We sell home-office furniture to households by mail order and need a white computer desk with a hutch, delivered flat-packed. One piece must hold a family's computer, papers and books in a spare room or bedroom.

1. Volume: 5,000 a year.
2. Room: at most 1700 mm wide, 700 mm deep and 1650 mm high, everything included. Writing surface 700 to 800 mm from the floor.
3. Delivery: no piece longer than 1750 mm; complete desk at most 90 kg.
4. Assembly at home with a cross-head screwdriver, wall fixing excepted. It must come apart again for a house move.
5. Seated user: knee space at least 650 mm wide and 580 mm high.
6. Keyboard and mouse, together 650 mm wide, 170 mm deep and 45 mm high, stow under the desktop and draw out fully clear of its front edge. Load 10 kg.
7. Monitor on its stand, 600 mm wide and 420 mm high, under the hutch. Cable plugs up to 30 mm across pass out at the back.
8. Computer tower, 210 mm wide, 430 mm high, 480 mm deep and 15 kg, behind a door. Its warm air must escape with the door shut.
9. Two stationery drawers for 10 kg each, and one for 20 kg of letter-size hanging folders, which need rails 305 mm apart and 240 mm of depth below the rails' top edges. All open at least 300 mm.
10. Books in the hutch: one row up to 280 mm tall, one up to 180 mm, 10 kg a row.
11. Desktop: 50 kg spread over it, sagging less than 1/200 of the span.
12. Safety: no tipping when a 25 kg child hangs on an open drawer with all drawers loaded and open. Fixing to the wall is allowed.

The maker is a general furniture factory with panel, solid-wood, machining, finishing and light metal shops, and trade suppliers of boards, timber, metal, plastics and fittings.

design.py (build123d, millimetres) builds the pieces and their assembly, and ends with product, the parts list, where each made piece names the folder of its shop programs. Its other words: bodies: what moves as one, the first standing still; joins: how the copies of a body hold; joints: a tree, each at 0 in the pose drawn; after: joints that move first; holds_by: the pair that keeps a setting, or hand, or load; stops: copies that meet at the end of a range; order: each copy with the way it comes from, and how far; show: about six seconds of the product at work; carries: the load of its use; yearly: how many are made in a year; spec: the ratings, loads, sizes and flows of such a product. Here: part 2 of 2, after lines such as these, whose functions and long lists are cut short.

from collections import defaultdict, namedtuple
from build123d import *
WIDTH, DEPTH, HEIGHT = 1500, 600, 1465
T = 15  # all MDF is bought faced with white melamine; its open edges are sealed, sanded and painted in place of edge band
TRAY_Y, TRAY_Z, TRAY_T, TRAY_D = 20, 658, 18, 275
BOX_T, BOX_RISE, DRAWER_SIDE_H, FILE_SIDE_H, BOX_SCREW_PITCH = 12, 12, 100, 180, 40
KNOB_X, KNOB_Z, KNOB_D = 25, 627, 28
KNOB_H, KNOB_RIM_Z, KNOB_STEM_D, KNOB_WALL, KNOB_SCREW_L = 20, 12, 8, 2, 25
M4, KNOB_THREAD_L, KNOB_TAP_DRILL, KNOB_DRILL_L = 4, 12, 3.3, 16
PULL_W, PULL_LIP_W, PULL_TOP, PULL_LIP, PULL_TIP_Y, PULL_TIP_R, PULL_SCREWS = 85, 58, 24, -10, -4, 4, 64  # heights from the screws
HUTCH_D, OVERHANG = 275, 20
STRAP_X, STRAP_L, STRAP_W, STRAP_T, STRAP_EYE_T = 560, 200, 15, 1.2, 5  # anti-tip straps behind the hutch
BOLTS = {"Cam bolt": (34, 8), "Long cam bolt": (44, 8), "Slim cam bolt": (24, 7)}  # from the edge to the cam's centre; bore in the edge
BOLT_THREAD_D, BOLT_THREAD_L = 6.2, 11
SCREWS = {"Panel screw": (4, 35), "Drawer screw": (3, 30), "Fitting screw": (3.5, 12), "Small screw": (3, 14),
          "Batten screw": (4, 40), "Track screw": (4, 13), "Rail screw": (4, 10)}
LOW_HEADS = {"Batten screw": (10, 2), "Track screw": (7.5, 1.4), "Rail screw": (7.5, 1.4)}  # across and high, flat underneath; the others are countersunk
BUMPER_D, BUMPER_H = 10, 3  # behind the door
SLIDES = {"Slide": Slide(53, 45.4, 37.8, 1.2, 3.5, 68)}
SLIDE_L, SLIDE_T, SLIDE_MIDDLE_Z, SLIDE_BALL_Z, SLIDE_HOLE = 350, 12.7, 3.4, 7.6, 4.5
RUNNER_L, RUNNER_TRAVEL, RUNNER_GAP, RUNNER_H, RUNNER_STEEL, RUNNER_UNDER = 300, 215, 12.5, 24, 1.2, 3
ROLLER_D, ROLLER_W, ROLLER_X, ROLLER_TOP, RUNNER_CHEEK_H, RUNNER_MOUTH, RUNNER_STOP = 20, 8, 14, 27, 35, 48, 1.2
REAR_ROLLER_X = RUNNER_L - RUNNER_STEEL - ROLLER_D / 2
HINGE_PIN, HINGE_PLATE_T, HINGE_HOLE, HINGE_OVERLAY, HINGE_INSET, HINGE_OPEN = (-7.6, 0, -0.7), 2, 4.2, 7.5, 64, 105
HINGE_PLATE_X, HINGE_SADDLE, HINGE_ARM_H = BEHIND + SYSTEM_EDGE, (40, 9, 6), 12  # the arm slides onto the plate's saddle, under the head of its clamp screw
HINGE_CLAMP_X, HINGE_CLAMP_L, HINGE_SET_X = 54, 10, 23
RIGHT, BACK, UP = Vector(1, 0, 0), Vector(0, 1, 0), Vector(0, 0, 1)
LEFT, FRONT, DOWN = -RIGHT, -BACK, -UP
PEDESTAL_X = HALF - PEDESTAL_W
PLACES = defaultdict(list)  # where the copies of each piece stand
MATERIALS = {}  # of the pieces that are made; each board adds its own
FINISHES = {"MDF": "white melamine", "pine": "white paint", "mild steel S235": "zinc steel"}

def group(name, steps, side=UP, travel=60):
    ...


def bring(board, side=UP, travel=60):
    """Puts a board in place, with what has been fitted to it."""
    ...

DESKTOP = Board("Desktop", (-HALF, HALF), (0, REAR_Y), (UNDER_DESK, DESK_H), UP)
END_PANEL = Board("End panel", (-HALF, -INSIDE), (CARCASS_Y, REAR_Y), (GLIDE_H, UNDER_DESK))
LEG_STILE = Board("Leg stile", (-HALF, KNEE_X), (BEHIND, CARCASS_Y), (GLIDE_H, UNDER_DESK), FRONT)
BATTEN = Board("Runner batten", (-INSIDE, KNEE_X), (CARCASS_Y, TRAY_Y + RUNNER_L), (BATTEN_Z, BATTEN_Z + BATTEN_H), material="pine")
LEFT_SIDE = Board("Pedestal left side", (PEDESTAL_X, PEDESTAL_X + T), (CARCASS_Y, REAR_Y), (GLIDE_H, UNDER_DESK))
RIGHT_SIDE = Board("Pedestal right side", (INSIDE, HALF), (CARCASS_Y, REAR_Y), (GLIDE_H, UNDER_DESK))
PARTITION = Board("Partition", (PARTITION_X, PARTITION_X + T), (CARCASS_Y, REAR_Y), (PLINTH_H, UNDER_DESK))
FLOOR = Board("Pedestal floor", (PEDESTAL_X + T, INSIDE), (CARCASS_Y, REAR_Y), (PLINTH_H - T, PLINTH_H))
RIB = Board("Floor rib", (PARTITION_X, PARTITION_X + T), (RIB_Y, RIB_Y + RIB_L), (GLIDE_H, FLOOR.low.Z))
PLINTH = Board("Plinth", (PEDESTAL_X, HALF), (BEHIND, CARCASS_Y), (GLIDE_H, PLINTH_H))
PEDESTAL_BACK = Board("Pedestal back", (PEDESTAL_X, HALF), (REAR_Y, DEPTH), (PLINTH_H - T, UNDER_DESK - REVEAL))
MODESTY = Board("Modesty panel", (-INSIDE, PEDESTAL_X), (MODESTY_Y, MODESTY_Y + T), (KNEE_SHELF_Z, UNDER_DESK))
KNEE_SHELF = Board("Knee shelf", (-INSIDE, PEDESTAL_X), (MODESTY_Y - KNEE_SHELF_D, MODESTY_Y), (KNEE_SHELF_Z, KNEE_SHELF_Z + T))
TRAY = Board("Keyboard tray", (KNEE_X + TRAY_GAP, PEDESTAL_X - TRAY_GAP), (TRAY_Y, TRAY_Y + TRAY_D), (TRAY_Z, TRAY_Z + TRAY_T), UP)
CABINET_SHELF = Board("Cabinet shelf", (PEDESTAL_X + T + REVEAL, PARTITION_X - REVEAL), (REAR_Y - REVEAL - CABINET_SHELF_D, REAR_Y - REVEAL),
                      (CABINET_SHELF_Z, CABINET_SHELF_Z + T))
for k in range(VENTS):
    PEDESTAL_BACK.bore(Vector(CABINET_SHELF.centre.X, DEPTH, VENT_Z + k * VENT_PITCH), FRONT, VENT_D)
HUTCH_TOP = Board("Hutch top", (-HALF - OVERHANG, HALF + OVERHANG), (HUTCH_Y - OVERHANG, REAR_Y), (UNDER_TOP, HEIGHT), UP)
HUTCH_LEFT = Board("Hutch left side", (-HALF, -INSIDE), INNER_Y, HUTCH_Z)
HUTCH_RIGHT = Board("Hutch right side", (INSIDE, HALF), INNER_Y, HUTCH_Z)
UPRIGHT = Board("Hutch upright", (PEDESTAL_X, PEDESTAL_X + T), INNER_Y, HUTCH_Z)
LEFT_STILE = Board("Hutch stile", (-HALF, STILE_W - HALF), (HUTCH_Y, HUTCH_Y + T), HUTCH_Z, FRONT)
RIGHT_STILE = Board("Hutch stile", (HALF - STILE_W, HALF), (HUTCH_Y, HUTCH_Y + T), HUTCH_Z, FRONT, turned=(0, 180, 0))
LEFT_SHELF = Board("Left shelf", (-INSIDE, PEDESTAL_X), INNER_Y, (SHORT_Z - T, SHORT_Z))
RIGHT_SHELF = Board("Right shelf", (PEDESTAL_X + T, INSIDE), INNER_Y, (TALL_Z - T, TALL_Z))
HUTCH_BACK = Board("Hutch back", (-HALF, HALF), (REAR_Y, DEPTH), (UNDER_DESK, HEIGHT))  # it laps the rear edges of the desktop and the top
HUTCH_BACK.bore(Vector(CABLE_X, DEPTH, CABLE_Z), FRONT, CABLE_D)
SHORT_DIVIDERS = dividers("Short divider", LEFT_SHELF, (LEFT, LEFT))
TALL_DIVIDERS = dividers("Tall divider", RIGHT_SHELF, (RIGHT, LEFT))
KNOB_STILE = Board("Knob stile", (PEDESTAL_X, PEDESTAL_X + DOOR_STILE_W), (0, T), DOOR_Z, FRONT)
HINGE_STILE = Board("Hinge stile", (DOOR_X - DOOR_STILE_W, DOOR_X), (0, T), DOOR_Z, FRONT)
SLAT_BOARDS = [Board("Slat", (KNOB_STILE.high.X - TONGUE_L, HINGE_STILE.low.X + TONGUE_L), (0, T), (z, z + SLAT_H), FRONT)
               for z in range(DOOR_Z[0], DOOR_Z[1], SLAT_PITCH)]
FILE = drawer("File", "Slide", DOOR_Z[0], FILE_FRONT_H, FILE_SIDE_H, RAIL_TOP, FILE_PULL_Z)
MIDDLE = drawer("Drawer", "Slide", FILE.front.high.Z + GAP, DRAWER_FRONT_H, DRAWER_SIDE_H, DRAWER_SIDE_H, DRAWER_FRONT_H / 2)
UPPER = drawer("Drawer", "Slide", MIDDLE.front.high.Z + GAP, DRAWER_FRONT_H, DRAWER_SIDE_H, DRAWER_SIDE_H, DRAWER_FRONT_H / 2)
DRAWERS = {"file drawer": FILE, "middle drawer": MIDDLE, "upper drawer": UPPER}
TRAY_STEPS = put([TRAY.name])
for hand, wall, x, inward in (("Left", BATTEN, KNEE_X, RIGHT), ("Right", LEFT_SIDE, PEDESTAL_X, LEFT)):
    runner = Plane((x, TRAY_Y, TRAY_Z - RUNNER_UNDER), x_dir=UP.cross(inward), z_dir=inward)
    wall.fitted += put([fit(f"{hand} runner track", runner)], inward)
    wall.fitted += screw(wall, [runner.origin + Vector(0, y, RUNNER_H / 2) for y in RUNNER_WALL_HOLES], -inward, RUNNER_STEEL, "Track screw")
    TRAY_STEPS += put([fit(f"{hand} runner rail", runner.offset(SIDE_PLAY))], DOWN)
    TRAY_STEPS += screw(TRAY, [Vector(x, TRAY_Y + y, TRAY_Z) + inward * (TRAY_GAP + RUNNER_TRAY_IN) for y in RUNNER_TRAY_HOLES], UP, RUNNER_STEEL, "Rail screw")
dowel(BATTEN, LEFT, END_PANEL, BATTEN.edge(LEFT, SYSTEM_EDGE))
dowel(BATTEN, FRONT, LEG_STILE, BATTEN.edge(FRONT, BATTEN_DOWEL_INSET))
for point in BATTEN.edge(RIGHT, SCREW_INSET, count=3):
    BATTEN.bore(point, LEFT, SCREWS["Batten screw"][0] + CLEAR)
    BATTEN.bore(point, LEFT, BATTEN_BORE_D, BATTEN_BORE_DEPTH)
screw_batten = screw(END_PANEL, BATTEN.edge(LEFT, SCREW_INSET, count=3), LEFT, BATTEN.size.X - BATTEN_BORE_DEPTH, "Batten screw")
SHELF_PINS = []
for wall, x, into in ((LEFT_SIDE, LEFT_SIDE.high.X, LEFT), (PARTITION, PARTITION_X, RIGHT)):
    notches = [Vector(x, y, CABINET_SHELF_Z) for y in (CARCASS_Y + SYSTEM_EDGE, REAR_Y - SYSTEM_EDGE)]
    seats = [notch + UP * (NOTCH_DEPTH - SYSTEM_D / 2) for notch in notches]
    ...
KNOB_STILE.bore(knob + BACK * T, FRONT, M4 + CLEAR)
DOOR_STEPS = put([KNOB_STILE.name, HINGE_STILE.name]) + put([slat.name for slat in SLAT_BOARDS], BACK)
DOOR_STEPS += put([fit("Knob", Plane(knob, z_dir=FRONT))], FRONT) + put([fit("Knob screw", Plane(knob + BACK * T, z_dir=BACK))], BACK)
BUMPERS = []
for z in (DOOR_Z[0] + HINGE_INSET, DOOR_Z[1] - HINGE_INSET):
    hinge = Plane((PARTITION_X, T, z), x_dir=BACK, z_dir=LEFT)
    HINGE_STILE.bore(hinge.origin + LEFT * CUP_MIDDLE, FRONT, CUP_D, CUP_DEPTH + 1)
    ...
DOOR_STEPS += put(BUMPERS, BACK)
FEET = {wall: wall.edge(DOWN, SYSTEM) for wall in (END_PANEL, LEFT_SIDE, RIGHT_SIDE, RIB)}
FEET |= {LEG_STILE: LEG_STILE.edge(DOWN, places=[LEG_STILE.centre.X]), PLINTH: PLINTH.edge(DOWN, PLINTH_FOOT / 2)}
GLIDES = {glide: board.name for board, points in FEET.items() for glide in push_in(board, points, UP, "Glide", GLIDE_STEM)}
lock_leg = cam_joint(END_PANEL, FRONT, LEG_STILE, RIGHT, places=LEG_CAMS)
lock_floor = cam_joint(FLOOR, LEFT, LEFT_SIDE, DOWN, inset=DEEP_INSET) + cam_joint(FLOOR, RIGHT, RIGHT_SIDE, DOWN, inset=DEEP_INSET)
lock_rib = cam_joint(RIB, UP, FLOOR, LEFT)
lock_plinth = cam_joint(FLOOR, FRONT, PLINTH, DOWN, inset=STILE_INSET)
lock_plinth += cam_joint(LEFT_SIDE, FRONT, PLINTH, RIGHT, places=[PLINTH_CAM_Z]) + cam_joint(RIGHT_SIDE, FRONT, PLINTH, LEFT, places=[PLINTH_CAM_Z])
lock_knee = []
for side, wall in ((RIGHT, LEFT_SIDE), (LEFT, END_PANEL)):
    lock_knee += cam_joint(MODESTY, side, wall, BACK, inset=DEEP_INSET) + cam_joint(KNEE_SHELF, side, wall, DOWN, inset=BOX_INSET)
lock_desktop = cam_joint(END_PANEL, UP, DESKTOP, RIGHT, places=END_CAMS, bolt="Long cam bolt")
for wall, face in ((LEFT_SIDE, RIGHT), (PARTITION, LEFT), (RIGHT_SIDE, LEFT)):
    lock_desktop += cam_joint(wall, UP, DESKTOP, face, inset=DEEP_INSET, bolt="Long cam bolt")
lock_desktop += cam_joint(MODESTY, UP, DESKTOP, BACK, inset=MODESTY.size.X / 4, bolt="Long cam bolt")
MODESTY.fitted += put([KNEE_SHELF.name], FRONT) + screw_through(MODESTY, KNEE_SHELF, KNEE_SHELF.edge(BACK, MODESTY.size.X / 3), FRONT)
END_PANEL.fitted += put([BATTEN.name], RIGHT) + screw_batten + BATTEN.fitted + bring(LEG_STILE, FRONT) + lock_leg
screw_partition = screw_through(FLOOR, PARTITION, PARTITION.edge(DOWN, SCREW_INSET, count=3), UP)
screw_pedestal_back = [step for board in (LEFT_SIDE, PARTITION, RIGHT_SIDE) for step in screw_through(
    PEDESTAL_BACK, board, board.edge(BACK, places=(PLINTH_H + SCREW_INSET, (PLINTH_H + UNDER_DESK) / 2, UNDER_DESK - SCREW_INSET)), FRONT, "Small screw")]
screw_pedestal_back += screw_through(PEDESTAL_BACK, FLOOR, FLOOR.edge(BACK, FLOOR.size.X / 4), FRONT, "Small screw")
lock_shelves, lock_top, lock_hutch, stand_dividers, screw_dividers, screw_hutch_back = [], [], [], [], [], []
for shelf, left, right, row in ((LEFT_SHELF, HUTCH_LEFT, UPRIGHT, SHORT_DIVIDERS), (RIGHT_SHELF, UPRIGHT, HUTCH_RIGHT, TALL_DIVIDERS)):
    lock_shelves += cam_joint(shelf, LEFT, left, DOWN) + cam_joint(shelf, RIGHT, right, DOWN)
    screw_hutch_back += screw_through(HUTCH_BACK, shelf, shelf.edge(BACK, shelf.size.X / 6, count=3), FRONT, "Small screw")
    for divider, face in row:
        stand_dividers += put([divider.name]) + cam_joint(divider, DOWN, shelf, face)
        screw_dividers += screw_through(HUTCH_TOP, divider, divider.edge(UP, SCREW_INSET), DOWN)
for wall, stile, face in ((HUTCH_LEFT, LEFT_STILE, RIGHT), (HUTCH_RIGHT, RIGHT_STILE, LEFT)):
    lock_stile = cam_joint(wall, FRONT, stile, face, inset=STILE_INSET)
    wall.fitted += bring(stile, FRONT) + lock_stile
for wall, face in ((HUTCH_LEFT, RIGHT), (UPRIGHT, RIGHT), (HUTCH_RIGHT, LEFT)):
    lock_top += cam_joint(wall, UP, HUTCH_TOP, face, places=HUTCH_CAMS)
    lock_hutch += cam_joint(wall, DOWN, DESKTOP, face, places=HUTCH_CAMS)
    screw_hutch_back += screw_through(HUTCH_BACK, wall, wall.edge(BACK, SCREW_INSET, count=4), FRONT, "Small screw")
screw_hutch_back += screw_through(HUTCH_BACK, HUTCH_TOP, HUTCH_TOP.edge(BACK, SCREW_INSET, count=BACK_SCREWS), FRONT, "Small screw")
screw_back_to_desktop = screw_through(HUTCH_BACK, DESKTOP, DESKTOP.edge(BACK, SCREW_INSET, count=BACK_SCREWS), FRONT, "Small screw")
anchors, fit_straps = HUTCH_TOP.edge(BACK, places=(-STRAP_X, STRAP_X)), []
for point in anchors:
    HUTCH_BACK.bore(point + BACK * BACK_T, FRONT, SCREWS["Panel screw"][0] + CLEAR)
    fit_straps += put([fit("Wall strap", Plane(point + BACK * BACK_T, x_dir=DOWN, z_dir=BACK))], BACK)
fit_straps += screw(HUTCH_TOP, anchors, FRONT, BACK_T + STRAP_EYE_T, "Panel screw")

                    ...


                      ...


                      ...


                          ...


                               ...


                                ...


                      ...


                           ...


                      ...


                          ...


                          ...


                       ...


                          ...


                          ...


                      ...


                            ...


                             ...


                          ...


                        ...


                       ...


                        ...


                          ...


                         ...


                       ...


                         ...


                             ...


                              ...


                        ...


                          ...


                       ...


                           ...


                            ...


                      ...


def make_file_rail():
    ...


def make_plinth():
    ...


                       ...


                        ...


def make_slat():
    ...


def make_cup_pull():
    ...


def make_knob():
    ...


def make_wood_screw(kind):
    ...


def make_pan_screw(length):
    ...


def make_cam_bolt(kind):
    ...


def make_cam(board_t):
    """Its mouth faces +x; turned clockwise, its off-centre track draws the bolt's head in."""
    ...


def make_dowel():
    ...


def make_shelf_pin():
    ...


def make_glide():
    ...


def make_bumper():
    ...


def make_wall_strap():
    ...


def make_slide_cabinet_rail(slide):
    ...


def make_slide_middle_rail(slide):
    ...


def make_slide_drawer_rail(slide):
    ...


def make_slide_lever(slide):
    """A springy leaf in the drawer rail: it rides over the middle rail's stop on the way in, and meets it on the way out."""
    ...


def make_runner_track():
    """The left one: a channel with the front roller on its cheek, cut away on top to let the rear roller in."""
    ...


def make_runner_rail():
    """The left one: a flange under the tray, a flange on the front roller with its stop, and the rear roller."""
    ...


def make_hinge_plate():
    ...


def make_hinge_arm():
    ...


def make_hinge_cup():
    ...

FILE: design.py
def copies(name, piece):
    return [place * piece for place in PLACES[name]]


if __name__ == "__main__":
    assembly = Compound(children=[
        *copies("Desktop", make_desktop()),  # Desktop
        *copies("End panel", make_end_panel()),  # End panel
        *copies("Leg stile", make_leg_stile()),  # Leg stile
        *copies("Pedestal left side", make_pedestal_left_side()),  # Pedestal left side

        *copies("Pedestal right side", make_pedestal_right_side()),  # Pedestal right side
        *copies("Partition", make_partition()),  # Partition
        *copies("Pedestal floor", make_pedestal_floor()),  # Pedestal floor
        *copies("Floor rib", make_floor_rib()),  # Floor rib
        *copies("Plinth", make_plinth()),  # Plinth
        *copies("Pedestal back", make_pedestal_back()),  # Pedestal back
        *copies("Modesty panel", make_modesty_panel()),  # Modesty panel
        *copies("Knee shelf", make_knee_shelf()),  # Knee shelf
        *copies("Keyboard tray", make_keyboard_tray()),  # Keyboard tray
        *copies("Cabinet shelf", make_cabinet_shelf()),  # Cabinet shelf
        *copies("Hutch top", make_hutch_top()),  # Hutch top
        *copies("Hutch left side", make_hutch_left_side()),  # Hutch left side
        *copies("Hutch right side", make_hutch_right_side()),  # Hutch right side
        *copies("Hutch upright", make_hutch_upright()),  # Hutch upright
        *copies("Hutch stile", make_hutch_stile()),  # Hutch stile
        *copies("Left shelf", make_left_shelf()),  # Left shelf
        *copies("Right shelf", make_right_shelf()),  # Right shelf
        *copies("Short divider", make_short_divider()),  # Short divider
        *copies("Tall divider", make_tall_divider()),  # Tall divider
        *copies("Hutch back", make_hutch_back()),  # Hutch back
        *copies("Knob stile", make_knob_stile()),  # Knob stile
        *copies("Hinge stile", make_hinge_stile()),  # Hinge stile
        *copies("Slat", make_slat()),  # Slat
        *copies("Drawer front", make_drawer_front()),  # Drawer front
        *copies("Drawer left side", make_drawer_left_side()),  # Drawer left side
        *copies("Drawer right side", make_drawer_right_side()),  # Drawer right side
        *copies("Drawer back", make_drawer_back()),  # Drawer back
        *copies("Drawer bottom", make_drawer_bottom()),  # Drawer bottom
        *copies("File front", make_file_front()),  # File front
        *copies("File left side", make_file_left_side()),  # File left side
        *copies("File right side", make_file_right_side()),  # File right side
        *copies("File back", make_file_back()),  # File back
        *copies("Runner batten", make_runner_batten()),  # Runner batten
        *copies("File rail", make_file_rail()),  # File rail
        *copies("Cup pull", make_cup_pull()),  # Cup pull
        *copies("Knob", make_knob()),  # Knob
        *copies("Panel screw", make_wood_screw("Panel screw")),  # Panel screw
        *copies("Drawer screw", make_wood_screw("Drawer screw")),  # Drawer screw
        *copies("Batten screw", make_wood_screw("Batten screw")),  # Batten screw
        *copies("Track screw", make_wood_screw("Track screw")),  # Track screw
        *copies("Rail screw", make_wood_screw("Rail screw")),  # Rail screw
        *copies("Fitting screw", make_wood_screw("Fitting screw")),  # Fitting screw
        *copies("Small screw", make_wood_screw("Small screw")),  # Small screw
        *copies("Knob screw", make_pan_screw(KNOB_SCREW_L)),  # Knob screw
        *copies("Hinge screw", make_pan_screw(HINGE_CLAMP_L)),  # Hinge screw
        *copies("Bumper", make_bumper()),  # Bumper
        *copies("Cam bolt", make_cam_bolt("Cam bolt")),  # Cam bolt
        *copies("Long cam bolt", make_cam_bolt("Long cam bolt")),  # Long cam bolt
        *copies("Slim cam bolt", make_cam_bolt("Slim cam bolt")),  # Slim cam bolt
        *copies("Cam", make_cam(T)),  # Cam
        *copies("Drawer cam", make_cam(BOX_T)),  # Drawer cam
        *copies("Dowel", make_dowel()),  # Dowel
        *copies("Shelf pin", make_shelf_pin()),  # Shelf pin
        *copies("Glide", make_glide()),  # Glide
        *copies("Wall strap", make_wall_strap()),  # Wall strap
        *copies("Slide cabinet rail", make_slide_cabinet_rail(SLIDES["Slide"])),  # Slide cabinet rail
        *copies("Slide middle rail", make_slide_middle_rail(SLIDES["Slide"])),  # Slide middle rail
        *copies("Slide drawer rail", make_slide_drawer_rail(SLIDES["Slide"])),  # Slide drawer rail
        *copies("Slide lever", make_slide_lever(SLIDES["Slide"])),  # Slide lever
        *copies("Left runner track", make_runner_track()),  # Left runner track
        *copies("Left runner rail", make_runner_rail()),  # Left runner rail
        *copies("Right runner track", make_runner_track().mirror(Plane.YZ)),  # Right runner track
        *copies("Right runner rail", make_runner_rail().mirror(Plane.YZ)),  # Right runner rail
        *copies("Hinge plate", make_hinge_plate()),  # Hinge plate
        *copies("Hinge arm", make_hinge_arm()),  # Hinge arm
        *copies("Hinge cup", make_hinge_cup()),  # Hinge cup
    ])


def names_in(steps):
    return [name for step in steps for name in (names_in(step["steps"]) if "group" in step else step["put"]) if name[0] != "@"]


def opened(*strokes):
    return {name + stage: stroke / 2 for name, stroke in zip(DRAWERS, strokes) for stage in ("", " left slide", " right slide")}


def bought(what, material, finish, **grams):
    return {name.replace("_", " "): {"bought": what, "material": material, "finish": finish, "grams": g} for name, g in grams.items()}


def wood_thread(d, pitch, length):
    return [{"male": True, "d": d, "pitch": -pitch, "from": [0, 0, 0], "to": [0, 0, -length]}]


def tapped(x, length):
    return [{"male": False, "d": M4, "pitch": 0.7, "from": [x, 0, 0], "to": [x, 0, length]}]


def ball_slide(name, *grams):
    slide = SLIDES[name]
    what = f"three-member ball slide {slide.height} x {SLIDE_L} with hold-in detent and release lever, opens {SLIDE_L}, {slide.kg} kg a pair"
    return {**bought(what, "zinc steel", "zinc steel", **{f"{name} {rail} rail": g for rail, g in zip(("cabinet", "middle", "drawer"), grams)}),
            f"{name} lever": {"bought": what, "material": "acetal (POM)", "finish": "black plastic", "grams": 1, "flexible": True}}


HINGE = "slide-on concealed hinge with mounting plate, 26 mm cup, half overlay, self-closing, 105 deg"
HUTCH_STEPS = (bring(UPRIGHT) + bring(LEFT_SHELF, LEFT) + bring(RIGHT_SHELF, RIGHT) + bring(HUTCH_LEFT, LEFT) + bring(HUTCH_RIGHT, RIGHT) + lock_shelves
               + stand_dividers + bring(HUTCH_TOP) + lock_top + screw_dividers + bring(HUTCH_BACK, BACK) + screw_hutch_back)
TRAY_OUT = REAR_ROLLER_X - (RUNNER_MOUTH + ROLLER_X + ROLLER_D / 2) / 2  # where the rear rollers lift out of the tracks

product = {
    "name": "Computer desk with hutch",
    "yearly": 5000,
    "pieces": {
        **{name: {"folder": name.lower().replace(" ", "_"), "material": material, "finish": FINISHES[material]} for name, material in MATERIALS.items()},
        **{name: {"bought": f"WOOD {d}x{length}"} for name, (d, length) in SCREWS.items() if name not in LOW_HEADS},
        **{name: {"bought": f"chipboard screw {d} x {length}, low pan head {LOW_HEADS[name][0]} x {LOW_HEADS[name][1]}, cross recess", "material": "zinc steel",
                  "finish": "zinc steel", "grams": length / 10, "threads": wood_thread(d, 1.8, length)} for name, (d, length) in SCREWS.items() if name in LOW_HEADS},
        **bought(f"cup pull, screws {PULL_SCREWS} apart, nickel-plated zinc", "zinc", "nickel", Cup_pull=38),
        "Knob": {"bought": f"mushroom cabinet knob {KNOB_D}, M4, nickel-plated zinc", "material": "zinc", "finish": "nickel", "grams": 16, "threads": tapped(0, KNOB_THREAD_L)},
        "Knob screw": {"bought": f"ISO7045 M4x{KNOB_SCREW_L}"},
        "Hinge screw": {"bought": f"ISO7045 M4x{HINGE_CLAMP_L}"},
        "Bumper": {"bought": f"FOOT {BUMPER_D}x{BUMPER_H}"},
        **{name: {"bought": f"cam bolt {reach} for a {bore} mm bore, wood thread, for a 15 mm cam", "material": "zinc steel", "finish": "zinc steel", "grams": reach / 4,
                  "threads": wood_thread(BOLT_THREAD_D, 2.2, BOLT_THREAD_L)} for name, (reach, bore) in BOLTS.items()},
        **bought("cabinet cam fitting 15 x 11, board 15, zinc", "zinc", "zinc", Cam=7),
        **bought("cabinet cam fitting 15 x 9.5, board 12, zinc", "zinc", "zinc", Drawer_cam=6),
        **bought("beech dowel pin 6 x 30", "beech", "beech", Dowel=0.6),
        **bought("shelf support pin 5 x 16, steel, 15 kg", "mild steel", "nickel", Shelf_pin=2.7),
        **bought("push-in floor glide 14 x 3, stem with 5.5 mm barbed ribs for a 5 mm hole", "PA6", "white plastic", Glide=0.7),
        **bought(f"furniture anti-tip strap {STRAP_L}, nylon, with wall screw and plug, 50 kg", "PA6", "white plastic", Wall_strap=4.5),
        **ball_slide("Slide", 214, 204, 168),
        **bought("keyboard tray roller runner 300, left, opens 215, with hold-in dip, 25 kg a pair", "mild steel S235", "zinc steel", Left_runner_track=140, Left_runner_rail=130),
        **bought("keyboard tray roller runner 300, right, opens 215, with hold-in dip, 25 kg a pair", "mild steel S235", "zinc steel", Right_runner_track=140, Right_runner_rail=130),
        **bought(HINGE, "mild steel", "nickel-plated steel", Hinge_arm=28, Hinge_cup=13),
        "Hinge plate": {"bought": HINGE, "material": "mild steel", "finish": "nickel-plated steel", "grams": 12, "threads": tapped(HINGE_CLAMP_X, HINGE_SADDLE[2])},
    },
    "bodies": {
        "frame": [DESKTOP.name],
        "door": [name for name in names_in(DOOR_STEPS) if not name.startswith("Hinge arm")],
        "tray": names_in(TRAY_STEPS),
        **{name: names_in(box.steps) for name, box in DRAWERS.items()},
        **{f"{name} {hand} slide": [rail] for name, box in DRAWERS.items() for hand, (rail, _) in zip(("left", "right"), box.middles)},
    },
    "joins": [  # the dowels go in dry, and the bumpers have an adhesive face of their own
        *[[slat.name, stile.name, "glue"] for slat in SLAT_BOARDS for stile in (KNOB_STILE, HINGE_STILE)],
        *[[bumper, KNOB_STILE.name, "glue"] for bumper in BUMPERS],
        *[[glide, wall, "press"] for glide, wall in GLIDES.items()],
        *[[CABINET_SHELF.name, pin, "rests"] for pin in SHELF_PINS],
        *[[rail.name, board.name, "rests"] for rail in FILE.rails for board in (FILE.front, FILE.back)],
    ],

    "joints": [
        # A hinge is a linkage whose own spring holds the door shut; it is drawn on one pin, without the spring
        {"name": "door", "type": "hinge", "on": "frame", "moves": "door", "at": (PLACES["Hinge cup"][0] * Pos(HINGE_PIN)).position, "axis": UP, "range": [0, HINGE_OPEN],
         "holds_by": ["Hinge arm-1", "Hinge cup-1"]},
        # The tray rests in a dip of its tracks when shut, and lifts out past its stops; the rollers are drawn as part of the steel
        {"name": "tray", "type": "slide", "on": "frame", "moves": "tray", "at": [PEDESTAL_X - RUNNER_GAP / 2, TRAY_Y, TRAY.centre.Z], "axis": FRONT, "range": [0, RUNNER_TRAVEL]},
        # Both middle rails travel with their drawer, which is listed on the left one; a detent holds it shut and the levers let it right out
        *[{"name": moves, "type": "slide", "on": on, "moves": moves, "at": box.middles[k][1], "axis": FRONT, "range": [0, SLIDE_L / 2], **({"after": {name: SLIDE_L / 2}} if k else {})}
          for name, box in DRAWERS.items() for on, moves, k in (("frame", f"{name} left slide", 0), ("frame", f"{name} right slide", 1), (f"{name} left slide", name, 0))],
    ],
    "stops": [
        {"joint": "door", "at": 0, "between": [BUMPERS[0], LEFT_SIDE.name]},
        {"joint": "tray", "at": RUNNER_TRAVEL, "between": ["Left runner rail-1", "Left runner track-1"]},
    ],
    "order": [
        *bring(FLOOR), *bring(PARTITION), *screw_partition, *bring(RIB, DOWN), *lock_rib,
        *bring(LEFT_SIDE, LEFT), *bring(RIGHT_SIDE, RIGHT), *lock_floor, *bring(PLINTH, FRONT), *lock_plinth,
        *bring(MODESTY, LEFT), *bring(END_PANEL, LEFT), *lock_knee, *bring(DESKTOP), *lock_desktop, *bring(PEDESTAL_BACK, BACK), *screw_pedestal_back,
        *group("hutch", HUTCH_STEPS), *lock_hutch, *screw_back_to_desktop, *fit_straps,
        {"put": [CABINET_SHELF.name], "path": [UP * 10, FRONT * DEPTH]},
        *group("door", DOOR_STEPS, FRONT, 100),  # it is held open while the hinge screws are tightened on the arms
        {"group": "tray", "steps": TRAY_STEPS}, {"put": ["@tray"], "path": [UP * (RUNNER_STOP + 0.2), FRONT * TRAY_OUT, UP * ROLLER_TOP, FRONT * 100]},
        *[step for name, box in DRAWERS.items() for step in group(name, box.steps, FRONT, SLIDE_L + 20)],
    ],
    "show": [
        {"move": {"tray": RUNNER_TRAVEL}, "seconds": 1},
        {"move": {"door": 80}, "seconds": 1},
        {"move": opened(SLIDE_L, 0, 0), "seconds": 1},
        {"move": opened(SLIDE_L, 240, 130), "seconds": 1.2},
        {"move": opened(0, 0, 0), "seconds": 1},
        {"move": {"tray": 0, "door": 0}, "seconds": 1},
    ],
    "carries": [{"on": [DESKTOP.name], "newtons": 500}, {"on": [rail.name for rail in FILE.rails], "newtons": 200},
                *[{"on": [board.name], "newtons": 100} for board in (LEFT_SHELF, RIGHT_SHELF, TRAY, CABINET_SHELF, MIDDLE.bottom, UPPER.bottom)]],
    "spec": {"size": [WIDTH + 2 * OVERHANG, None, HEIGHT], "grams": 72900},
}
